**Counterbalanced hinge for a drop-down oven door**

**Who needs it**
- Makers of built-in ovens fit two hinges to each door. The user must be able to leave the door at any angle, put a dish on it, and take it off for cleaning.

**Door and duty**
- Door: 8 kg, centred 180 mm from the hinge axis.
- 20,000 openings at up to 130 °C.
- 500,000 hinges a year.

**Targets**
- The open door lies within 6° of level.
- From ajar to open, the door stays where it is left.
- It can rest ajar, 15 to 30° from shut.
- Shut, each hinge pulls the door onto its gasket with at least 15 N, measured 200 mm from the axis.
- Opening takes at most 40 N at a handle 400 mm from the axis.
- The open door bears a further 25 kg, centred 180 mm from the axis, without permanent set.
- The door comes off without tools. Meanwhile the hinges stay locked at 30 to 75° from shut.
- Mass: at most 430 g a hinge.

**Fits into the oven**
- Room: 400 long, 30 wide and 30 mm high. The height limit does not apply to the front 30 mm, where the door side comes out.
- Fixed to a 0.8 mm side panel by two M4 thread-forming screws, 47 and 161 mm behind the axis and 4.5 mm above it. The panel starts 10 mm behind the axis.

**Fits into the door** (door shut)
- Pocket 15.4 x 3.5 mm, 50 mm deep, its mouth 40 mm above the axis and its centre 4 mm behind it.
- A 4 mm steel foot behind the pocket rests on the hinge, 30.5 mm above the axis.

**Our shop**
- Appliance hardware maker with presses, laser cutting, turning, milling, welding, cold heading, moulding, heat treatment, plating and assembly. Suppliers provide springs, die castings, sintered parts, rubber and standard fasteners.

---

**What the door asks of one hinge**

Half the door's weight gives 8 × 9.81 × 0.18 / 2 = 7.1 N m with the door level, and this falls with the sine of the angle from shut. The 25 kg load adds 22.1 N m a hinge, taken as 22.5 N m, but only on the open door. I therefore separate two paths: a spring path for 7 N m, and a hard stop for the rest.

**Where the force comes from**

| Question | Option | Result at the brief's limits |
|---|---|---|
| Counterbalance | Torsion spring on the axis | 4.2 mm wire at 935 MPa needs about 9 coils of 25 mm mean diameter to twist 86°: over 37 mm wide in 30 mm of room |
| | Tension spring behind the axis | With the chosen wire and coil, the hook bends at 16 × 510 × 12.2 / (π × 2.8³) = 1440 MPa, too much for 20,000 cycles |
| | **Compression spring on a pull rod** | No hooks; fits the long, narrow room |
| Pull-in | Main spring alone | 173 N × 7.8 mm = 1.35 N m, or 7 N at 200 mm; 15 N is asked |
| | **Separate sprung roller on a cam** | Adds 3.3 N m, and gives the ajar rest |
| Staying put | Oil damper | Slows the door but cannot hold it at rest |
| | **Dry friction shoes** | Hold at rest and brake |

**Making a straight spring follow a sine**

The arm turns on a pivot at the front of a channel. A crank point on it, 15.5 mm from the pivot, pulls a slider through 88.5 mm links. The slider draws a rod whose T head squeezes the spring against the channel's rear end.

The spring has 2.8 mm wire, 15 mm outside diameter and 21 working coils, so its rate is 16.4 N/mm. At full opening it is squeezed from 107 to 76 mm, which gives 510 N. Its solid length, with two end coils, is 64.4 mm.

| Angle from shut | Spring | Door |
|---|---|---|
| 24° | 3.2 N m | 2.9 N m |
| 55° | 5.9 N m | 5.8 N m |
| 86° | 6.8 N m | 7.0 N m |

The largest mismatch is about 0.4 N m. Two shoes in the slider press on the walls with 90 N each. Near ajar, where 1 rad of arm moves the slider 13.1 mm, they need a friction of 0.36 / (2 × 90 × 0.0131) = 0.15 to hold the door.

**Ajar rest and pull onto the gasket**

The arm's nose meets a 7 mm roller whose axle slides 5 mm in the walls. At 24° the roller resists with 1.5 N m, more than the main spring's surplus, so the door rests there.

A push takes the nose over the crest, about 7° from shut and 3.7 mm of roller travel. The roller then presses the nose's back. At shut, 161 N of spring force on a 46° flank gives 161 / cos 46° × 14.4 mm = 3.3 N m. With the main spring that is 4.7 N m, and I estimate 3.4 N m after friction, and 3.2 N m once pin play is taken up. The arm's own shut stop lies 3° past upright, so the gasket stops the door first.

**A dish on the open door**

The front slider pin meets the front ends of its slots before the spring goes solid. Door and dish together pull the links with 29.5 N m / 13.35 mm = 2.2 kN. The spring takes 0.5 kN and the stop 1.7 kN.

- Each link plate dips under the roller, so its pull runs 9.3 mm off the middle of its 6.3 x 2.5 mm waist. Bending and tension give about 690 MPa, and about 750 MPa on the inner curve. This calls for C45 hardened and tempered to about 40 HRC, which yields above 1000 MPa.
- The front pin bends at about 450 MPa and the pivot at 1100 × 9.5 / 19.2 = 540 MPa, so both are case hardened; their skin, where this peaks, yields above 1000 MPa.
- At the rear, the folded flap alone would bend at 510 × 9.8 / 6.2 = 800 MPa. A 2.5 mm seat therefore takes the spring's force to the ends of both walls.

**Letting the door off**

A latch on the arm has a claw that closes over the door's foot. Swung 25° forward with the door open, it frees the foot and brings two hooks into the path of teeth on the links. As the door is raised, they block the arm at 34°. Blocked at the ajar rest of 24°, it would miss the brief by 6°. The rivets of latch and links can each sit 0.1 mm off centre; 0.2 mm at hooks 6.2 mm from the crank is under 2°, so the arm still stops at about 32°.

With the door off, hooks and teeth hold the main spring's 286 N × 14.5 mm = 4.1 N m. Someone who pushes the door shut against them with 40 N at the handle brings this to 4.1 - 3.9 + 40 × 0.4 / 2 = 8.2 N m a hinge, or 8.2 / (2 × 0.0068) = 600 N on each hook. This runs 3.7 mm off the middle of the hook's 3.3 x 2 mm neck and gives 600 × (6 × 3.7 / (2 × 3.3²) + 1 / 6.6) = 700 MPa. Plain S355 would yield, so the hooks rely on the latch's case hardening.

**Half a million a year**

This volume pays for a tool for every piece.

| Pieces | Material | Process and what it asks |
|---|---|---|
| Channel, latch | S355 in its cold-forming grade, 1.5 and 2 mm | Progressive die; inside bends of about 0.8 to 0.9 thickness need this grade; latch case hardened |
| Slider | Galvanised DX51D, 1.5 mm | Progressive die; holes clear of bends |
| Carrier | DC01, 1.2 mm | Progressive die |
| Arm, two links | C45, 3 and 2.5 mm | Blanked, hardened; rounded corners |
| Spring seat, rod | S355, 2.5 and 2 mm | Blanked, tumbled |
| Pivot, axle, slider pins | 16MnCr5 | Cold headed, case hardened; tails left soft for setting |
| Link rivets | 23MnB4 | Cold headed, collar in the middle |
| Latch rivet, push rod, spacers | C10C | Cold formed |
| Roller | 16MnCr5 | Cold formed, case hardened, ground |
| Shoes | PPS with 40 % glass | Moulded |
| Three springs | Oil-tempered spring steel | Coiled, ends ground |

Channel strip of 2 mm would add about 54 g and break the mass limit. The only catalogue part is a DIN 137 M4 wave washer, which gives the latch its friction. The arm's cam, the roller and the axle are coated with a bonded dry lubricant before assembly.

**Building it from the front backwards**

1. Join carrier, push rod and closing spring. Put them into the channel from below, add the roller and set the axle.
2. Rivet latch and links to the arm. Bring the arm in, add the spacers and set the pivot.
3. Put shoes and shoe spring into the slider, press it in and set the front pin.
4. Slide in the spring seat. Push the rod with its spring in from the rear, squeeze the spring in a fixture and set the rear pin.
5. Grease pivots, cam, roller and slots. The shoes stay dry.

**Check against the brief**

- Open door: met, 4° from level; 6° is allowed.
- Stays where left: to be tested; it needs a shoe friction of 0.15, or 0.22 if the main spring is 5 % too strong. The spring's tolerance must be set to suit the friction measured.
- Ajar rest: met, 24°, within 15 to 30°.
- Gasket pull: to be tested. I estimate 16 N when greased, with pin play taken up, which is only 1 N over the target. Dry, it falls to about 12 N and misses. The closing spring stands at about 820 MPa while the shut door is hot, so it must be preset hot to keep its force. If the pull still misses, this spring must be stronger, as far as the opening pull allows.
- Opening pull: estimated at 34 N greased, to be tested. About 60 N if the grease is gone, a miss. Cam, roller and axle therefore also carry the bonded dry lubricant, which adds to the cost. How long it and the grease last is not known, so before release gasket and opening pull must be measured again after the 20,000 cycles.
- 25 kg on the open door: met by calculation, on the open stop only; the links see most, 750 MPa of over 1000 MPa.
- Removal without tools: provided for; to be tried with a door.
- Lock at 30 to 75°: met by calculation, 34°, or about 32° with play taken up. The hooks' hold at 8.2 N m is to be tested.
- Room: met, 354 mm long, 26.8 mm wide and, behind the front 30 mm, 25.6 mm high, pin heads and link dip included, in 400 x 30 x 30 mm.
- Mass: estimated at 390 g, to be weighed.
- Screws: met, 47 and 161 mm behind the axis and 4.5 mm above it. Screws must be M4 x 6 or M4 x 8; longer ones reach the links.
- Door pocket: met. The blade, 15 x 3.4 mm with its pegs, goes 46 mm into the 15.4 x 3.5 x 50 mm pocket, and the foot's shoulder is 30.5 mm above the axis.
- 20,000 cycles at 130 °C: to be tested. The main spring peaks at about 985 MPa, so it must be shot peened and preset.

Two limits remain. The 25 kg load would drive a partly open door down to the open stop. The latch holds the main spring, not the 25 kg load.

design.py (build123d, millimetres) builds the pieces and their assembly, and ends with product, the parts list, where each made piece names the folder of its shop programs. Its other words: bodies: what moves as one, the first standing still; joins: how the copies of a body hold; joints: a tree, each at 0 in the pose drawn; after: joints that move first; holds_by: the pair that keeps a setting, or hand, or load; stops: copies that meet at the end of a range; loops: pins that close a linkage; followers: pushed along until they touch; springs: their two ends; order: each copy with the way it comes from, and how far; show: about six seconds of the product at work; stands: false if it is held, hung or bolted down; mounted: what a wall, door or bench holds; set: formed after fitting; along: threaded on before the wire is fixed; part_of: the larger machine; yearly: how many are made in a year; spec: the ratings, loads, sizes and flows of such a product.

FILE: design.py
"""Oven door hinge: a spring counterbalances the door, two shoes brake it, a sprung roller holds it ajar and pulls it shut."""
from math import acos, asin, atan2, cos, degrees, dist, pi, radians, sin, sqrt, tan

from build123d import *


# Pivots, roller, cam and the three pairs of wall slots get high-temperature grease; the shoes run dry.
# Cam, roller and axle also carry a bonded dry lubricant.

# Channel: x runs back from its front edge, z up from its lower edge
T, BEND_R = 1.5, 1.2
LENGTH, WIDTH, HEIGHT = 245, 22, 24
SEAT_T = 2.5  # the plate between the ends of the walls and the rear flap
WALL_END = LENGTH - T - SEAT_T
STEP_X, STEP_Z = 120, 3
PIVOT, EAR_R = (2, 6), 6
PIVOT_D, PIVOT_TAIL_D = 6, 5
ARM_SLOT_L, ARM_SLOT_W, ARM_SLOT_R = 28, 10.4, 2  # passes the heads of the crank rivet
LUG_SLOT_X, LUG_SLOT_W = (34, 44.5), 3.2
TOP_HOLES = [(49, 6), (229.5, 6.5)]  # x, diameter
WINDOW_X, WINDOW_W = 59.5, 12  # a punch's width each side of the tongue
TONGUE_X, TONGUE_W = 70.5, 9
TONGUE_Z, TONGUE_HOLE_D = 13.5, 3.8
OPENING_X, OPENING_W = (134, 198.5), 7
CROSS_SLITS_X, CROSS_SLIT_L, CROSS_SLIT_W = (146.5, OPENING_X[1]), 13.5, 3
RELIEF_X, RELIEF_ANGLE = (21.5, 42.5), 55  # a slit in the lower part of each bend
SCREW_Z, SCREW_D, SCREWS_X = 10.5, 3.6, (49, 163)  # core holes for thread-rolling screws DIN 7500 M4 x 6 or M4 x 8, through the oven's panel of 0.8 or more
UPPER_X, UPPER_Z, UPPER_D = (13, 69), 17.8, 3.2  # kept clear of the bend
WALL_HOLES = [*[(x, UPPER_Z, UPPER_D) for x in UPPER_X], *[(x, SCREW_Z, SCREW_D) for x in SCREWS_X], (199, 14.5, 6)]
PAD_H, BOSS_D = 1.5, 8  # the mounting face, clear of all heads that slide
# Flat tops (x, z, length, height, radius): one stepped pad as three embosses, with a flat ear
PADS = [(13.5, 12.6, 14, 2, 0.9), (28, 5, 22, 2, 0.9), (58.5, 8.8, 28, 10.4, 2)]
SLIDE_Z, FRONT_PIN_D, REAR_PIN_D, PIN_PITCH = 11.5, 5.5, 4.5, 130
SLIDE_OVAL_W, SLIDE_OVAL_H = 10, 1
SLOT_SPARE = 0.8  # at every end of the slider's slots but the open stop, so that the main spring still pulls on the shut door
AXLE_X, AXLE_TRAVEL = 29, 5
AXLE_Z, AXLE_D, AXLE_OVAL_W, AXLE_OVAL_H = 15.7, 4, 7, 0.6  # slot and oval kept small and clear of the bend
PLAY, END_PLAY = 0.2, 0.4  # of a pin in a punched hole, and of a free pin between its heads

# Arm, upright about the pivot; its lean is in degrees forward
LEAN = 34  # as drawn, held by the latch with the door off; still over 30 with all play taken up
LEAN_AJAR = 24  # at rest on the roller
LEAN_SHUT, LEAN_OPEN = -3, 86  # the shut stop lies past upright, so the arm still pulls the door onto the gasket
ARM_T, HORN_R = 3, 1.7
BLADE_X, BLADE_TOP = (-3.5, 11.5), 86
SHOULDER_X, SHOULDER_Y = 19, 30.5  # the door's foot stands on it; its underside is the latch's stop
MARK_D, MARK_DEPTH, MARK_X, MARK_Y, MARK_PITCH = 3.6, 0.4, 7, 47.5, 10
CRANK_R, CRANK_ANGLE, CRANK_D = 15.5, 29, 6
# Cam: the angles at which it presses the roller off the line of its slots, ajar and upright, and the lengths of those flanks
AJAR_SLOPE, AJAR_FLANK, SHUT_SLOPE, SHUT_FLANK = -8, 4, 46, 4
HEEL_R, NOSE_R, HOLLOW_R = 4, 3, 4.5

# Latch, about its rivet, as set to take the door off: the claw is clear of the door's foot, and two hooks hold the teeth of the link
LATCH_AT, LATCH_D, LATCH_EYE_R, LOBE_R = (11.5, 20.5), 4, 4, 5
LATCH_T, LATCH_BEND_R, BRIDGE_Y = 2, 1.6, (1, 5.5)
TAB_AT, TAB_ANGLE, TAB_W, TAB_OUT = (-6, 0.5), 145, 10, 5.5
LATCH_HOLE_AT, LATCH_HOLE_D = (-6.5, 5), 2
LATCH_SWING = 25  # back to its place in use: the hooks lift, and the claw closes over the door's foot
CATCH_ANGLE, CATCH_R = 165, 0.8  # where hook and tooth meet, about the crank; their load draws the latch onto its stop
LATCH_TAIL_D, WASHER_GAP = 3, 0.7  # a wave washer beside the arm keeps the latch where it is put
WASHER = (9, 4.3, 0.5)  # DIN 137 M4

# Link, about the crank rivet
LINK_L, LINK_T, LINK_D, LINK_EYE_R = 88.5, 2.5, 4, 5
LINK_GAP = ARM_T + 0.4  # set by the rivets' collars; the thickest arm still turns on the shortest collar
LINK_STAY = (65, -8)
TOOTH_R = 8.2

# Slider, from its front pin
SLIDER_T, SLIDER_BEND_R, SLIDER_W, CHEEK_H = 1.5, 1.2, 16.6, 11
SLIDER_TOP, SLIDER_WEB_X = 9.5, (45, 97)
COLLAR_X, COLLAR_D, COLLAR_H = 50.5, 3.5, 1.2
SCREW_ROOM = 5.2  # width of the slot that passes the rear screw's tip
GUIDE_H, FORK_Z = 2.2, -2  # two collars centre the link, and a fork folded from the web centres the spring rod

# Friction shoes, in the slider's cheeks: 90 N on each wall brakes the arm with about 0.6 N m
SHOE_AT, SHOE_HOLE_D = (47.5, 0.5), 8
SHOE_STEPS = [(10, 1), (SHOE_HOLE_D - PLAY, 1.8), (4.5, 1.2)]  # pad, stem, spigot for the spring
SHOE_SPRING_D, SHOE_WIRE, SHOE_COILS, SHOE_FREE = 7.6, 1.4, 6, 16.7

# Main spring and its rod, from the rear pin
MAIN_D, MAIN_WIRE, MAIN_COILS, MAIN_FITTED = 15, 2.8, 21, 89.6
MAIN_FREE = 107  # 510 N and 6.8 N m at the open stop, for a door of 8 kg centred at 180 mm on two hinges
ROD_HEAD_L, ROD_HEAD_W = 7, 14
ROD_T, ROD_W, ROD_NOSE = 2, 8.5, 35
ROD_SLOT = (ROD_T + 0.5, ROD_W + 0.4, 0.6)  # in flap, seat and fork

# Closing roller, its carrier and spring: it holds the door ajar against 1.5 N m, and both springs pull it shut with 3.4 N m net of friction
ROLLER_D, ROLLER_W = 7, 8
CARRIER_T, CARRIER_BEND_R, CARRIER_GAP = 1.2, 0.6, 8.4
CARRIER_R, CARRIER_BACK, CARRIER_TOP = 3.5, 7.5, 5.8
LUG_W = 2.8
PUSH_D, PUSH_COLLAR_D, PUSH_COLLAR_H, PUSH_L = 3.5, 7.5, 1.5, 33.5
PUSH_Z = 17.8  # above the axle, about midway down the tongue
CLOSING_D, CLOSING_WIRE, CLOSING_COILS, CLOSING_FREE = 8.8, 1.7, 12, 37

# Spacers that centre the arm on the pivot
SPACER_D, SPACER_L = 8, 7.8

# Rivets: the steps (diameter, length) between the heads, from the near side
PIVOT_SHANK = [(PIVOT_D - PLAY, WIDTH - T), (PIVOT_TAIL_D - PLAY, T)]
LATCH_RIVET_SHANK = [(LATCH_D - PLAY, LATCH_T + ARM_T + WASHER_GAP), (LATCH_TAIL_D - PLAY, LATCH_T)]
LINK_RIVET_SHANK = [(LINK_D - PLAY, LINK_T), (CRANK_D - PLAY, LINK_GAP), (LINK_D - PLAY, LINK_T)]
AXLE_SHANK = [(AXLE_D - PLAY, WIDTH - 2 * AXLE_OVAL_H + END_PLAY)]
FRONT_PIN_SHANK = [(FRONT_PIN_D - PLAY, WIDTH - 2 * SLIDE_OVAL_H + END_PLAY)]
REAR_PIN_SHANK = [(REAR_PIN_D - PLAY, WIDTH + END_PLAY)]
PIVOT_HEAD, PIVOT_SET_HEAD = (7, 3.3), (7, 1.2)  # diameter, height
SMALL_HEAD, LATCH_SET_HEAD, LINK_HEAD, PUSH_HEAD = (5.5, 1), (4.2, 0.8), (5.5, 0.7), (4.8, 1)
AXLE_HEAD, FRONT_HEAD, REAR_HEAD = (5.4, 0.8), (7, 1), (6, 0.8)
HEAD_R, TAIL_WALL = 0.5, 0.7  # the pins that slide have hollow tails, rolled over without swelling the shank


def polar(r, angle, about=(0, 0)):
    return about[0] + r * cos(radians(angle)), about[1] + r * sin(radians(angle))


def on_arm(point, lean=LEAN):
    return polar(dist(point, (0, 0)), degrees(atan2(point[1], point[0])) + lean, PIVOT)


def from_frame(point, lean):
    return polar(dist(point, PIVOT), degrees(atan2(point[1] - PIVOT[1], point[0] - PIVOT[0])) - lean)


def offset_at(out, aside, angle, about=(0, 0)):
    """The point so far out along the angle, and so far to its left."""
    return polar(aside, angle + 90, polar(out, angle, about))


def front_pin_x(lean):
    x, z = on_arm(CRANK, lean)
    return x + sqrt(LINK_L**2 - (z - SLIDE_Z) ** 2)


def link_angle(lean):
    return degrees(asin((SLIDE_Z - on_arm(CRANK, lean)[1]) / LINK_L))


def belt(circles):
    """Corners (x, y, radius) of a line drawn anticlockwise round circles (x, y, r); a negative r is a hollow."""
    normals = [atan2(b[1] - a[1], b[0] - a[0]) - acos((a[2] - b[2]) / dist(a[:2], b[:2])) for a, b in zip(circles, circles[1:] + circles[:1])]
    corners = []
    for (x, y, r), start, end in zip(circles, normals[-1:] + normals, normals):
        sweep = (end - start) % (2 * pi) - 2 * pi * (r < 0)
        count = 2 if r and abs(sweep) > 2 else 1
        corners += [(*polar(r / cos(sweep / count / 2), degrees(start + sweep * (i + 0.5) / count), (x, y)), abs(r)) for i in range(count)]
    return corners


def outline(corners):
    """The face within corners (x, y, radius)."""
    points, edges, ends = [Vector(c[:2]) for c in corners], [], []
    for before, at, after, (*_, r) in zip(points[-1:] + points, points, points[1:] + points[:1], corners):
        back, on = (before - at).normalized(), (after - at).normalized()
        reach = r / tan(radians(back.get_angle(on)) / 2) if r else 0
        ends.append((at + back * reach, at + on * reach))
        if r:
            edges.append(Edge.make_tangent_arc(ends[-1][0], -back, ends[-1][1]))
    edges += [Edge.make_line(a[1], b[0]) for a, b in zip(ends, ends[1:] + ends[:1]) if (a[1] - b[0]).length > 1e-5]
    return Face(Wire(edges))


def u_section(width, depth, t, r):
    """Corners of a U whose back lies outside on y = 0 and whose legs point to -y."""
    w = width / 2
    return [(w, -depth, 0), (w, 0, r + t), (-w, 0, r + t), (-w, -depth, 0), (t - w, -depth, 0), (t - w, -t, r), (w - t, -t, r), (w - t, -depth, 0)]


def l_section(way, down, t, r):
    """Corners of a bend that starts at x = 0 under y = 0, runs toward +x (way 1) or -x (way -1), and turns down."""
    return [(0, 0, 0), (0, -t, 0), (way * r, -t, r), (way * r, -down, 0), (way * (r + t), -down, 0), (way * (r + t), 0, r + t)]


# Where the mechanism stands
CRANK = polar(CRANK_R, CRANK_ANGLE)
CRANK_AT = on_arm(CRANK)
HEEL = polar(-ROLLER_D / 2 - HEEL_R, AJAR_SLOPE - LEAN_AJAR, from_frame((AXLE_X, AXLE_Z), LEAN_AJAR))
NOSE = offset_at(HEEL_R - NOSE_R, AJAR_FLANK, AJAR_SLOPE - LEAN_AJAR, HEEL)
HOLLOW = offset_at(NOSE_R + HOLLOW_R, SHUT_FLANK, SHUT_SLOPE, NOSE)
HORN = from_frame((ARM_SLOT_L - HORN_R, HEIGHT - T / 2), LEAN_SHUT)  # meets the end of the slot: the shut stop
AXLE_RUN = (AXLE_X, AXLE_X + AXLE_TRAVEL)
FRONT_PIN_X = front_pin_x(LEAN)
REAR_PIN_X = FRONT_PIN_X + PIN_PITCH
FRONT_RUN = (front_pin_x(LEAN_OPEN), front_pin_x(LEAN_SHUT) + SLOT_SPARE)
LINK_ANGLE = link_angle(LEAN)
CLOSING_X = AXLE_X + CARRIER_BACK + CARRIER_T + PUSH_COLLAR_H
CLOSING_FITTED = TONGUE_X - CLOSING_X
SHOE_Y = WIDTH / 2 - T
SHOE_FITTED = 2 * (SHOE_Y - SHOE_STEPS[0][1] - SHOE_STEPS[1][1])
ROD_L = LENGTH + MAIN_FITTED - REAR_PIN_X

# Wall slots (x, z, run, width): the front pin meets its front end with the door open
AXLE_SLOT = (sum(AXLE_RUN) / 2, AXLE_Z, AXLE_TRAVEL - PLAY, AXLE_D)
FRONT_SLOT = (sum(FRONT_RUN) / 2, SLIDE_Z, FRONT_RUN[1] - FRONT_RUN[0] - PLAY, FRONT_PIN_D)
REAR_SLOT = (FRONT_SLOT[0] + PIN_PITCH - SLOT_SPARE / 2, SLIDE_Z, FRONT_SLOT[2] + SLOT_SPARE, REAR_PIN_D)
WALL_SLOTS = [AXLE_SLOT, FRONT_SLOT, REAR_SLOT]
SCREW_SLOT = (SCREWS_X[1] - FRONT_SLOT[0], SCREW_Z - SLIDE_Z, FRONT_RUN[1] - FRONT_RUN[0], SCREW_ROOM)  # in the slider's cheeks
# Embosses (x, z, length, height, radius, rise): pads and boss stand out, the ovals are sunk
EMBOSSES = [*[(*pad, PAD_H) for pad in PADS], (SCREWS_X[1], SCREW_Z, BOSS_D, BOSS_D, BOSS_D / 2, PAD_H),
            *[(x, z, run + w, w, w / 2, -h) for (x, z, run, _), w, h in ((AXLE_SLOT, AXLE_OVAL_W, AXLE_OVAL_H), (FRONT_SLOT, SLIDE_OVAL_W, SLIDE_OVAL_H))]]

# Outlines
BEND = BEND_R + T
FLAP_ROOT, FLAP_W, FLAP_TOP = LENGTH - BEND, WIDTH - 2 * BEND, HEIGHT - BEND - 0.5
TONGUE_ROOT, FORK_ROOT = TONGUE_X + BEND, SLIDER_WEB_X[1] + SLIDER_T
SLIDER_BEND = SLIDER_BEND_R + SLIDER_T
# Front edge, pivot ear, stepped lower edge, rear end
WALL = belt([(0, HEIGHT, 0), (-2, 13.5, -2), (*PIVOT, EAR_R), (12, -2, -4), (18, 2, 2), (STEP_X - 3, 3, 3), (STEP_X + 3, STEP_Z - 3, -3),
             (WALL_END - 1, STEP_Z + 1, 1), (WALL_END, HEIGHT, 0)])
LATCH_STOP_Y = LATCH_AT[1] + BRIDGE_Y[1]
POCKET = [(*offset_at(LOBE_R + x, BRIDGE_Y[0] + 1, -LATCH_SWING, LATCH_AT), -1) for x in (3.9, 0.7)]
# Pivot eye, the cam, the horn, a pocket and a shoulder that stop the latch's bridge, the blade
ARM = belt([(0, 0, EAR_R), (*HEEL, HEEL_R), (*NOSE, NOSE_R), (*HOLLOW, -HOLLOW_R), (*HORN, HORN_R), *POCKET,
            (LATCH_AT[0] + LOBE_R + 0.2, LATCH_STOP_Y - 1, -1), (SHOULDER_X - 0.8, LATCH_STOP_Y + 0.8, 0.8),
            (SHOULDER_X - 2, SHOULDER_Y - 2, 2), (BLADE_X[1] + 1.5, SHOULDER_Y + 1.5, -1.5), (BLADE_X[1] - 2.5, BLADE_TOP - 2.5, 2.5),
            (BLADE_X[0] + 2.5, BLADE_TOP - 2.5, 2.5), (BLADE_X[0] - 20, 18, -20)])
TOOTH = [(*offset_at(out, -r, CATCH_ANGLE + LEAN - LINK_ANGLE), r) for out, r in ((TOOTH_R - CATCH_R, CATCH_R), (LINK_EYE_R + CATCH_R, -CATCH_R))]
# The link dips under the roller and its spring
LINK = belt([(0, 0, LINK_EYE_R), (25, 2, 16), (64, 7.4, 20), (LINK_L, 0, 6), (75, 5.5, -8), (25, 15, -22), (0, 0, LINK_EYE_R), *TOOTH])
TAB_END = polar(TAB_W, TAB_ANGLE, TAB_AT)
BRIDGE, HEM_R = [(LOBE_R, y, 0) for y in BRIDGE_Y], (ARM_T + WASHER_GAP) / 2
CRANK_IN_LATCH = (CRANK[0] - LATCH_AT[0], CRANK[1] - LATCH_AT[1])
# The hook's back, barb and throat, and the path of the tooth
HOOK = [(*offset_at(out, aside, CATCH_ANGLE, CRANK_IN_LATCH), r) for out, aside, r in
        ((TOOTH_R + 1.6, 0.6, 3), (LINK_EYE_R + 0.4 + CATCH_R, CATCH_R, CATCH_R), (TOOTH_R, -CATCH_R, -CATCH_R), (0, 0, -TOOTH_R - 0.6))]
# Hook, eye, bridge, the claw, the root of the finger tab
NEAR_CHEEK = belt([*HOOK, (0, 0, LATCH_EYE_R), *BRIDGE, (3.6, 6.6, 1), (-0.5, 7.5, -3), (-7, 11.8, -1.2),
                   (-4.8, 15, 1.2), (-7, 9.5, 5.8), (*TAB_END, 0), (*TAB_AT, 0), (-4.8, 0.3, -1)])
FAR_CHEEK = belt([(0, 0, LATCH_EYE_R), *HOOK, (0, 0, LATCH_EYE_R), *BRIDGE])
SEAT = [(i * WIDTH / 2, z, 1.5) for i, z in ((1, STEP_Z), (1, FLAP_TOP), (-1, FLAP_TOP), (-1, STEP_Z))]
SLIDER_CHEEK = belt([(SLIDER_WEB_X[0], SLIDER_TOP, 0), (SLIDER_WEB_X[0] - 1.5, CHEEK_H / 2 + 1.5, -1.5), (0, 0, CHEEK_H / 2),
                     (PIN_PITCH, 0, CHEEK_H / 2), (SLIDER_WEB_X[1] + 1.5, CHEEK_H / 2 + 1.5, -1.5), (SLIDER_WEB_X[1], SLIDER_TOP, 0)])
CARRIER_CHEEK = belt([(CARRIER_BACK + CARRIER_T, CARRIER_TOP, 0), (CARRIER_BACK - CARRIER_BEND_R, CARRIER_TOP, 0), (0, 0, CARRIER_R),
                      (CARRIER_BACK + CARRIER_T, -CARRIER_R, 0)])
ROD_HALF = [(-ROD_NOSE, ROD_W / 2, 3), (ROD_L, ROD_W / 2, 0.5), (ROD_L, ROD_HEAD_W / 2, 0.5), (ROD_L + ROD_HEAD_L, ROD_HEAD_W / 2, 2)]
ROD = [(x, -y, r) for x, y, r in ROD_HALF] + ROD_HALF[::-1]
LUG_TOP, PUSH_RISE = HEIGHT - AXLE_Z, PUSH_Z - AXLE_Z

def make_channel():
    wall = Plane.XZ.offset(WIDTH / 2)
    with BuildPart() as channel:
        with BuildSketch(Plane.YZ.offset(PIVOT[0] - EAR_R)):
            with Locations((0, HEIGHT)):
                add(outline(u_section(WIDTH, HEIGHT, T, BEND_R)))
        extrude(amount=LENGTH + EAR_R)
        with BuildSketch(Plane.XZ):
            add(outline(WALL))
        extrude(amount=WIDTH, both=True, mode=Mode.INTERSECT)
        # Embosses of the near wall, with 45 degree flanks
        for x, z, length, height, r, rise in EMBOSSES:
            h = abs(rise)
            for depth, mode in ((T * (rise < 0), Mode.ADD), (T * (rise > 0), Mode.SUBTRACT)):
                with BuildSketch(wall.offset(-depth)):
                    with Locations((x, z)):
                        add(outline([(i * (length / 2 + h), j * (height / 2 + h), r + h) for i, j in ((1, 1), (-1, 1), (-1, -1), (1, -1))]))
                extrude(amount=rise, taper=45, mode=mode)
        # Relief slit above the axle's oval
        with BuildSketch(Plane.YZ.offset(RELIEF_X[0])):
            with Locations((BEND - WIDTH / 2, HEIGHT - BEND)):
                Polygon((0, 0), polar(2 * BEND, 180 - RELIEF_ANGLE), (-2 * BEND, 0), align=None)
        extrude(amount=RELIEF_X[1] - RELIEF_X[0], mode=Mode.SUBTRACT)
        # The far wall mirrors the near one
        split(bisect_by=Plane.XZ)
        mirror(about=Plane.XZ)
        # Rear flap, which the main spring presses onto the seat
        with BuildSketch(Plane.XY.offset(HEIGHT)):
            with Locations((FLAP_ROOT, 0)):
                Rectangle(FLAP_ROOT - WALL_END, FLAP_W, align=(Align.MAX, Align.CENTER))
        extrude(amount=-T)
        with BuildSketch(Plane.XZ):
            with Locations((FLAP_ROOT, HEIGHT)):
                add(outline(l_section(1, HEIGHT - FLAP_TOP, T, BEND_R)))
        extrude(amount=FLAP_W / 2, both=True)
        with BuildSketch(Plane.YZ.offset(LENGTH - T)):
            with Locations((0, STEP_Z)):
                RectangleRounded(WIDTH, FLAP_TOP - STEP_Z, 1, align=(Align.CENTER, Align.MIN))
            with Locations((0, SLIDE_Z)):
                RectangleRounded(*ROD_SLOT, mode=Mode.SUBTRACT)
        extrude(amount=T)
        # Openings of the top
        with BuildSketch(Plane.XY.offset(HEIGHT)):
            RectangleRounded(2 * ARM_SLOT_L, ARM_SLOT_W, ARM_SLOT_R)
            for (start, end), width, r in ((LUG_SLOT_X, LUG_SLOT_W, 1), ((WINDOW_X, TONGUE_ROOT), WINDOW_W, 0.7), (OPENING_X, OPENING_W, 1)):
                with Locations(((start + end) / 2, 0)):
                    RectangleRounded(end - start, width, r)
            with Locations([(x, 0) for x in CROSS_SLITS_X]):
                SlotOverall(CROSS_SLIT_L, CROSS_SLIT_W, rotation=90)
            for x, d in TOP_HOLES:
                with Locations((x, 0)):
                    Circle(d / 2)
        extrude(amount=-T, mode=Mode.SUBTRACT)
        # Tongue, which seats the closing spring and guides the push rod
        with BuildSketch(Plane.XZ):
            with Locations((TONGUE_ROOT, HEIGHT)):
                add(outline(l_section(-1, BEND + 1, T, BEND_R)))
        extrude(amount=TONGUE_W / 2, both=True)
        with BuildSketch(Plane.YZ.offset(TONGUE_X)):
            add(outline([(-TONGUE_W / 2, TONGUE_Z, 1), (TONGUE_W / 2, TONGUE_Z, 1), (TONGUE_W / 2, HEIGHT - BEND, 0), (-TONGUE_W / 2, HEIGHT - BEND, 0)]))
            with Locations((0, PUSH_Z)):
                Circle(TONGUE_HOLE_D / 2, mode=Mode.SUBTRACT)
        extrude(amount=T)
        # Holes and slots of both walls
        for side, pivot_d in ((1, PIVOT_D), (-1, PIVOT_TAIL_D)):
            with BuildSketch(Plane.XZ.offset(side * WIDTH / 2)):
                for x, z, d in [*WALL_HOLES, (*PIVOT, pivot_d)]:
                    with Locations((x, z)):
                        Circle(d / 2)
                for x, z, run, width in WALL_SLOTS:
                    with Locations((x, z)):
                        SlotCenterToCenter(run, width)
            extrude(amount=BEND, both=True, mode=Mode.SUBTRACT)
    return channel.part


def plate(corners, holes, t):
    with BuildPart() as part:
        with BuildSketch():
            add(outline(corners))
            for x, y, d in holes:
                with Locations((x, y)):
                    Circle(d / 2, mode=Mode.SUBTRACT)
        extrude(amount=t / 2, both=True)
    return part.part

ARM_HOLES = [(0, 0, PIVOT_D), (*CRANK, CRANK_D), (*LATCH_AT, LATCH_D)]
MARKS = [(MARK_X, MARK_Y + i * MARK_PITCH) for i in range(3)]
LINK_HOLES = [(0, 0, LINK_D), (*LINK_STAY, LINK_D), (LINK_L, 0, FRONT_PIN_D)]
ROD_HOLES = [(0, 0, REAR_PIN_D)]
SLIDER_HOLES = [(*SHOE_AT, SHOE_HOLE_D), (PIN_PITCH, 0, REAR_PIN_D)]


def make_arm():
    with BuildPart() as arm:
        add(plate(ARM, ARM_HOLES, ARM_T))
        # Three half-sheared pits in the near face; their pegs take up the play in the door's pocket
        for side, mode in ((1, Mode.SUBTRACT), (-1, Mode.ADD)):
            with Locations([(x, y, side * ARM_T / 2) for x, y in MARKS]):
                Cylinder(MARK_D / 2, MARK_DEPTH, align=(Align.CENTER, Align.CENTER, Align.MAX), mode=mode)
    return arm.part


def make_link():
    return plate(LINK, LINK_HOLES, LINK_T)


def make_spring_rod():
    return plate(ROD, ROD_HOLES, ROD_T)


def make_spring_seat():
    with BuildPart() as seat:
        with BuildSketch():
            add(outline(SEAT))
            with Locations((0, SLIDE_Z)):
                RectangleRounded(*ROD_SLOT, mode=Mode.SUBTRACT)
        extrude(amount=SEAT_T)
    return seat.part


def make_latch():
    with BuildPart() as latch:
        for z, cheek, d in ((ARM_T / 2, NEAR_CHEEK, LATCH_D), (-ARM_T / 2 - WASHER_GAP - LATCH_T, FAR_CHEEK, LATCH_TAIL_D)):
            with BuildSketch(Plane.XY.offset(z)):
                add(outline(cheek))
                Circle(d / 2, mode=Mode.SUBTRACT)
                with Locations(LATCH_HOLE_AT):
                    Circle(LATCH_HOLE_D / 2, mode=Mode.SUBTRACT)
            extrude(amount=LATCH_T)
        # Bridge, hemmed round the arm's rear edge
        with BuildSketch(Plane((LOBE_R, BRIDGE_Y[0], -WASHER_GAP / 2), x_dir=(1, 0, 0), z_dir=(0, 1, 0))):
            Circle(HEM_R + LATCH_T)
            Circle(HEM_R, mode=Mode.SUBTRACT)
            split(bisect_by=Plane.YZ)
        extrude(amount=BRIDGE_Y[1] - BRIDGE_Y[0])
        # Finger tab
        with BuildSketch(Plane((*TAB_AT, ARM_T / 2), x_dir=(*polar(1, TAB_ANGLE + 90), 0), z_dir=(*polar(-1, TAB_ANGLE), 0))):
            add(outline(l_section(1, LATCH_T + TAB_OUT, LATCH_T, LATCH_BEND_R)))
        extrude(amount=-TAB_W)
    return latch.part


def make_slider():
    with BuildPart() as slider:
        with BuildSketch(Plane.YZ.offset(-CHEEK_H)):
            with Locations((0, SLIDER_TOP)):
                add(outline(u_section(SLIDER_W, SLIDER_TOP + CHEEK_H, SLIDER_T, SLIDER_BEND_R)))
        extrude(amount=PIN_PITCH + 2 * CHEEK_H)
        with BuildSketch(Plane.XZ):
            add(outline(SLIDER_CHEEK))
            for x, z, d in SLIDER_HOLES:
                with Locations((x, z)):
                    Circle(d / 2, mode=Mode.SUBTRACT)
            with Locations(SCREW_SLOT[:2]):
                SlotCenterToCenter(*SCREW_SLOT[2:], mode=Mode.SUBTRACT)
        extrude(amount=SLIDER_W, both=True, mode=Mode.INTERSECT)
        with Locations((COLLAR_X, 0, SLIDER_TOP)):
            Cylinder((COLLAR_D + SLIDER_T) / 2, COLLAR_H, align=(Align.CENTER, Align.CENTER, Align.MIN))
            Hole(COLLAR_D / 2)
        # Collars that centre the link
        with Locations([Plane((0, side * (SLIDER_W / 2 - SLIDER_T), 0), z_dir=(0, side, 0)) for side in (-1, 1)]):
            Cylinder((FRONT_PIN_D + SLIDER_T) / 2, GUIDE_H, align=(Align.CENTER, Align.CENTER, Align.MAX))
            Hole(FRONT_PIN_D / 2)
        # Fork that centres the spring rod
        with BuildSketch(Plane.XZ):
            with Locations((FORK_ROOT, SLIDER_TOP)):
                add(outline(l_section(1, SLIDER_TOP - FORK_Z, SLIDER_T, SLIDER_BEND_R)))
                Rectangle(SLIDER_T, SLIDER_T, align=Align.MAX)
        extrude(amount=SLIDER_W / 2 - SLIDER_BEND, both=True)
        with BuildSketch(Plane.YZ.offset(FORK_ROOT)):
            RectangleRounded(*ROD_SLOT)
        extrude(amount=SLIDER_BEND, mode=Mode.SUBTRACT)
    return slider.part


def make_carrier():
    back, width = CARRIER_BACK + CARRIER_T, CARRIER_GAP + 2 * CARRIER_T
    with BuildPart() as carrier:
        with BuildSketch():
            with Locations(Location((back, 0), -90)):
                add(outline(u_section(width, back + 2 * CARRIER_R, CARRIER_T, CARRIER_BEND_R)))
        extrude(amount=LUG_TOP, both=True)
        with BuildSketch(Plane.XZ):
            add(outline(CARRIER_CHEEK))
            Circle(AXLE_D / 2, mode=Mode.SUBTRACT)
        extrude(amount=width, both=True, mode=Mode.INTERSECT)
        # Lug that runs in the top of the channel
        with BuildSketch(Plane.YZ.offset(CARRIER_BACK)):
            with Locations((0, LUG_TOP)):
                RectangleRounded(LUG_W, LUG_TOP, 0.6, align=(Align.CENTER, Align.MAX))
        extrude(amount=CARRIER_T)
        with Locations(Plane((back, 0, PUSH_RISE), z_dir=(1, 0, 0))):
            Hole(PUSH_D / 2, CARRIER_T)
    return carrier.part


def stepped(steps, top):
    """A round piece of (diameter, length) steps, from z = top downward."""
    with BuildPart() as part:
        for d, length in steps:
            with Locations((0, 0, top)):
                Cylinder(d / 2, length, align=(Align.CENTER, Align.CENTER, Align.MAX))
            top -= length
    return part.part


def rivet(head, shank, set_head, hollow=False):
    """A rivet as set, about the middle of its shank."""
    half = sum(length for _, length in shank) / 2
    with BuildPart() as part:
        add(stepped([head, *shank, set_head], half + head[1]))
        rims = part.edges().filter_by(GeomType.CIRCLE).sort_by(Axis.Z)
        fillet([rims[0], rims[-1]], HEAD_R)
        if hollow:
            with Locations((0, 0, -half)):
                Cylinder(shank[-1][0] / 2 - TAIL_WALL, set_head[1], align=(Align.CENTER, Align.CENTER, Align.MAX), mode=Mode.SUBTRACT)
    return part.part


def make_pivot():
    return rivet(PIVOT_HEAD, PIVOT_SHANK, PIVOT_SET_HEAD)


def make_latch_rivet():
    return rivet(SMALL_HEAD, LATCH_RIVET_SHANK, LATCH_SET_HEAD)


def make_link_rivet():
    return rivet(LINK_HEAD, LINK_RIVET_SHANK, LINK_HEAD)


def make_axle():
    return rivet(AXLE_HEAD, AXLE_SHANK, AXLE_HEAD, hollow=True)


def make_front_pin():
    return rivet(FRONT_HEAD, FRONT_PIN_SHANK, FRONT_HEAD, hollow=True)


def make_rear_pin():
    return rivet(REAR_HEAD, REAR_PIN_SHANK, REAR_HEAD, hollow=True)


PUSH_STEPS = [(PUSH_D, PUSH_L), (PUSH_COLLAR_D, PUSH_COLLAR_H), (PUSH_D - PLAY, CARRIER_T)]


def make_push_rod():
    return stepped([*PUSH_STEPS, PUSH_HEAD], PUSH_L)


def make_shoe():
    with BuildPart() as shoe:
        add(stepped(SHOE_STEPS, 0))
        # Lead-in for the edges of the walls
        chamfer(shoe.edges().sort_by(Axis.Z)[-1], SHOE_STEPS[0][1] / 2)
    return shoe.part


def tube(outer, inner, length, align=Align.CENTER):
    with BuildPart() as part:
        Cylinder(outer / 2, length, align=(Align.CENTER, Align.CENTER, align))
        Hole(inner / 2)
    return part.part


def make_spacer():
    return tube(SPACER_D, PIVOT_D, SPACER_L)


def make_roller():
    return tube(ROLLER_D, AXLE_D, ROLLER_W)


def make_main_spring():
    return tube(MAIN_D, MAIN_D - 2 * MAIN_WIRE, MAIN_FITTED, Align.MIN)


def make_closing_spring():
    return tube(CLOSING_D, CLOSING_D - 2 * CLOSING_WIRE, CLOSING_FITTED, Align.MIN)


def make_shoe_spring():
    return tube(SHOE_SPRING_D, SHOE_SPRING_D - 2 * SHOE_WIRE, SHOE_FITTED, Align.MIN)


def make_wave_washer():
    return tube(*WASHER, Align.MIN)


def xyz(point, y=0):
    return [point[0], y, point[1]]


def across(point, y=0, angle=0):
    """Stands a flat or round piece with its z axis toward the near side."""
    return Location(xyz(point, y), (90, 0, angle))


def along(x, z):
    return Location((x, 0, z), (0, 90, 0))


SHOES_AT = (FRONT_PIN_X + SHOE_AT[0], SLIDE_Z + SHOE_AT[1])

if __name__ == "__main__":
    link, link_rivet, spacer, shoe = make_link(), make_link_rivet(), make_spacer(), make_shoe()
    assembly = Compound(children=[
        Location() * make_channel(),  # Channel-1
        across(PIVOT) * make_pivot(),  # Pivot-1
        *[across(PIVOT, side * (WIDTH - 2 * T + ARM_T) / 4) * spacer for side in (-1, 1)],  # Spacer
        across(PIVOT, angle=LEAN) * make_arm(),  # Arm-1
        across(on_arm(LATCH_AT), angle=LEAN) * make_latch(),  # Latch-1
        across(on_arm(LATCH_AT), WASHER_GAP / 2) * make_latch_rivet(),  # Latch rivet-1
        across(on_arm(LATCH_AT), ARM_T / 2 + WASHER[2]) * make_wave_washer(),  # Wave washer-1
        *[across(CRANK_AT, side * (LINK_GAP + LINK_T) / 2, LINK_ANGLE) * link for side in (-1, 1)],  # Link
        *[across(CRANK_AT, angle=LINK_ANGLE) * Pos(x, y) * link_rivet for x, y, _ in LINK_HOLES[:2]],  # Link rivet
        Location((FRONT_PIN_X, 0, SLIDE_Z)) * make_slider(),  # Slider-1
        *[Location(xyz(SHOES_AT, side * SHOE_Y), (-side * 90, 0, 0)) * shoe for side in (-1, 1)],  # Shoe
        across(SHOES_AT, SHOE_FITTED / 2) * make_shoe_spring(),  # Shoe spring-1
        across((FRONT_PIN_X, SLIDE_Z)) * make_front_pin(),  # Front pin-1
        across((REAR_PIN_X, SLIDE_Z)) * make_rear_pin(),  # Rear pin-1
        across((REAR_PIN_X, SLIDE_Z)) * make_spring_rod(),  # Spring rod-1
        Plane.YZ.offset(WALL_END).location * make_spring_seat(),  # Spring seat-1
        along(LENGTH, SLIDE_Z) * make_main_spring(),  # Main spring-1
        Location((AXLE_X, 0, AXLE_Z)) * make_carrier(),  # Carrier-1
        across((AXLE_X, AXLE_Z)) * make_roller(),  # Roller-1
        across((AXLE_X, AXLE_Z)) * make_axle(),  # Axle-1
        along(CLOSING_X, PUSH_Z) * make_push_rod(),  # Push rod-1
        along(CLOSING_X, PUSH_Z) * make_closing_spring(),  # Closing spring-1
    ])

NEAR, BELOW = [0, -1, 0], [0, 0, -1]
SHUT, OPEN = LEAN_SHUT - LEAN, LEAN_OPEN - LEAN
ROD_TILT = degrees((ROD_SLOT[1] - ROD_W) / 2 / ROD_NOSE)

product = {
    "name": "Oven door hinge",
    "yearly": 500000,
    "part_of": "oven",
    "stands": False,
    "mounted": ["Channel-1"],
    "pieces": {
        "Channel": {"folder": "channel", "material": "structural steel S355", "finish": "zinc steel"},
        "Slider": {"folder": "slider", "material": "galvanised steel DX51D", "finish": "zinc steel"},
        "Spring seat": {"folder": "spring_seat", "material": "structural steel S355", "finish": "zinc steel"},
        "Arm": {"folder": "arm", "material": "steel C45", "finish": "zinc steel"},
        "Latch": {"folder": "latch", "material": "structural steel S355", "finish": "zinc steel"},
        "Link": {"folder": "link", "material": "steel C45", "finish": "zinc steel"},
        "Spring rod": {"folder": "spring_rod", "material": "structural steel S355", "finish": "zinc steel"},
        "Carrier": {"folder": "carrier", "material": "steel DC01", "finish": "zinc steel"},
        "Pivot": {"folder": "pivot", "material": "case-hardening steel 16MnCr5", "finish": "blackened steel", "set": True},
        "Front pin": {"folder": "front_pin", "material": "case-hardening steel 16MnCr5", "finish": "zinc steel", "set": True},
        "Latch rivet": {"folder": "latch_rivet", "material": "cold-heading steel C10C", "finish": "zinc steel", "set": True},
        "Link rivet": {"folder": "link_rivet", "material": "bolt steel 23MnB4", "finish": "zinc steel", "set": True},
        "Axle": {"folder": "axle", "material": "case-hardening steel 16MnCr5", "finish": "zinc steel", "set": True},
        "Rear pin": {"folder": "rear_pin", "material": "case-hardening steel 16MnCr5", "finish": "zinc steel", "set": True},
        "Push rod": {"folder": "push_rod", "material": "cold-heading steel C10C", "finish": "zinc steel", "set": True},
        "Spacer": {"folder": "spacer", "material": "cold-heading steel C10C", "finish": "zinc steel"},
        "Roller": {"folder": "roller", "material": "case-hardening steel 16MnCr5", "finish": "steel"},
        "Main spring": {"folder": "main_spring", "material": "spring steel", "finish": "blackened steel"},
        "Closing spring": {"folder": "closing_spring", "material": "spring steel", "finish": "blackened steel"},
        "Shoe spring": {"folder": "shoe_spring", "material": "spring steel", "finish": "blackened steel"},
        "Shoe": {"folder": "shoe", "material": "PPS-GF40", "finish": "brown plastic"},
        "Wave washer": {"bought": "DIN137 M4"},
    },

    # Spacers, axle and slider pins are captive but free to turn, and the shoes float on their spring; each is listed with the body that carries it
    "bodies": {
        "frame": ["Channel-1", "Pivot-1", "Spacer-1", "Spacer-2", "Spring seat-1"],
        "arm": ["Arm-1"],
        "latch": ["Latch-1", "Latch rivet-1", "Wave washer-1"],
        "link": ["Link-1", "Link-2", "Link rivet-1", "Link rivet-2"],
        "slider": ["Slider-1", "Front pin-1", "Rear pin-1", "Shoe-1", "Shoe-2", "Shoe spring-1"],
        "rod": ["Spring rod-1"],
        "carrier": ["Carrier-1", "Axle-1", "Push rod-1"],
        "roller": ["Roller-1"],
    },
    "joins": [["Pivot-1", "Channel-1", "stake"], ["Latch rivet-1", "Latch-1", "stake"], ["Push rod-1", "Carrier-1", "stake"],
              *[[f"Link rivet-{i}", f"Link-{j}", "stake"] for i in (1, 2) for j in (1, 2)]],
    "joints": [
        {"name": "door", "type": "hinge", "on": "frame", "moves": "arm", "at": xyz(PIVOT), "axis": NEAR, "range": [SHUT, OPEN],
         "after": {"latch": -LATCH_SWING}, "holds_by": ["Shoe-1", "Channel-1"]},  # the shoes hold what the main spring leaves of the door's weight
        {"name": "latch", "type": "hinge", "on": "arm", "moves": "latch", "at": xyz(on_arm(LATCH_AT)), "axis": NEAR, "range": [-LATCH_SWING, 0],
         "after": {"door": OPEN}, "holds_by": ["Wave washer-1", "Arm-1"]},
        {"name": "link", "type": "hinge", "on": "arm", "moves": "link", "at": xyz(CRANK_AT), "axis": NEAR,
         "range": [link_angle(lean) - LINK_ANGLE - lean + LEAN for lean in (LEAN_OPEN, LEAN_SHUT)]},
        {"name": "slider", "type": "slide", "on": "frame", "moves": "slider", "at": [FRONT_PIN_X, 0, SLIDE_Z], "axis": [1, 0, 0], "range": [x - FRONT_PIN_X for x in FRONT_RUN]},
        {"name": "rod", "type": "hinge", "on": "slider", "moves": "rod", "at": [REAR_PIN_X, 0, SLIDE_Z], "axis": NEAR, "range": [-ROD_TILT, ROD_TILT]},
        {"name": "carrier", "type": "slide", "on": "frame", "moves": "carrier", "at": [AXLE_X, 0, AXLE_Z], "axis": [1, 0, 0], "range": [0, AXLE_TRAVEL]},
        {"name": "roller", "type": "hinge", "on": "carrier", "moves": "roller", "at": [AXLE_X, 0, AXLE_Z], "axis": NEAR},
    ],
    "loops": [{"between": ["link", "slider"], "at": [FRONT_PIN_X, 0, SLIDE_Z], "axis": NEAR},
              {"between": ["rod", "frame"], "type": "slot", "at": [LENGTH, 0, SLIDE_Z], "axis": NEAR, "along": [1, 0, 0]}],
    "followers": [{"joint": "carrier", "between": ["Roller-1", "Arm-1"], "toward": -1}],
    "stops": [{"joint": "door", "at": OPEN, "between": ["Front pin-1", "Channel-1"]},
              {"joint": "door", "at": SHUT, "between": ["Arm-1", "Channel-1"]},
              {"joint": "latch", "at": -LATCH_SWING, "between": ["Latch-1", "Arm-1"]},
              {"joint": "latch", "at": 0, "between": ["Latch-1", "Arm-1"]}],
    "springs": [{"copy": "Main spring-1", "from": ["frame", [LENGTH, 0, SLIDE_Z]], "to": ["rod", [LENGTH + MAIN_FITTED, 0, SLIDE_Z]]},
                {"copy": "Closing spring-1", "from": ["carrier", [CLOSING_X, 0, PUSH_Z]], "to": ["frame", [TONGUE_X, 0, PUSH_Z]]},
                {"copy": "Shoe spring-1", "from": ["slider", xyz(SHOES_AT, SHOE_FITTED / 2)], "to": ["slider", xyz(SHOES_AT, -SHOE_FITTED / 2)]}],
    # The springs are listed at their fitted length; a fixture squeezes each until its axle or pin is in
    "order": [
        {"put": ["Channel-1"]},
        {"group": "plunger", "steps": [
            {"put": ["Carrier-1"]},
            {"put": ["Push rod-1"], "from": [1, 0, 0], "travel": 10},
            {"put": ["Closing spring-1"], "from": [1, 0, 0], "travel": 35}]},
        {"put": ["@plunger"], "path": [[-2.2, 0, 0], [0, 0, -30]]},
        {"put": ["Roller-1"], "from": BELOW, "travel": 25},
        {"put": ["Axle-1"], "from": NEAR, "travel": 28},
        {"group": "lever", "steps": [
            {"put": ["Arm-1"]},
            {"put": ["Latch-1"], "from": xyz(polar(1, LEAN)), "travel": 40},
            {"put": ["Wave washer-1"], "from": xyz(polar(-1, LEAN)), "travel": 25},
            {"put": ["Latch rivet-1"], "from": NEAR, "travel": 15},
            {"put": ["Link-2"], "from": [0, 1, 0], "travel": 10},
            {"put": ["Link rivet-1", "Link rivet-2"], "from": NEAR, "travel": 15},
            {"put": ["Link-1"], "from": NEAR, "travel": 10}]},
        {"put": ["@lever"], "path": [[-6, 0, 0], [0, 0, -100]]},
        {"put": ["Spacer-1", "Spacer-2"], "from": BELOW, "travel": 15},
        {"put": ["Pivot-1"], "from": NEAR, "travel": 30},
        {"group": "brake", "steps": [
            {"put": ["Slider-1"]},
            {"put": ["Shoe-2"], "from": [0, 1, 0], "travel": 10},
            {"put": ["Shoe spring-1"], "from": NEAR, "travel": 20},
            {"put": ["Shoe-1"], "from": NEAR, "travel": 10}]},
        {"put": ["@brake"], "from": BELOW, "travel": 30},
        {"put": ["Front pin-1"], "from": NEAR, "travel": 28},
        {"put": ["Spring seat-1"], "from": BELOW, "travel": 25},
        {"group": "spring", "steps": [
            {"put": ["Spring rod-1"]},
            {"put": ["Main spring-1"], "from": [-1, 0, 0], "travel": 160}]},
        {"put": ["@spring"], "from": [1, 0, 0], "travel": 60},
        {"put": ["Rear pin-1"], "from": NEAR, "travel": 28},
    ],
    "spec": {
        "size": [390, None, None],
        # 25 kg at 180 mm, shared by two hinges; it acts only on the open door, against the open stop
        "loads": [{"joint": "door", "newton_metres": 22.5}],
    },

    "show": [{"move": {"door": OPEN}, "seconds": 1.1}, {"move": {"latch": -LATCH_SWING}, "seconds": 0.4}, {"move": {"door": LEAN_AJAR - LEAN}, "seconds": 1},
             {"move": {"door": SHUT}, "seconds": 0.7}, {"move": {"door": OPEN}, "seconds": 1.5}, {"move": {"latch": 0}, "seconds": 0.4},
             {"move": {"door": 0}, "seconds": 1}],
}
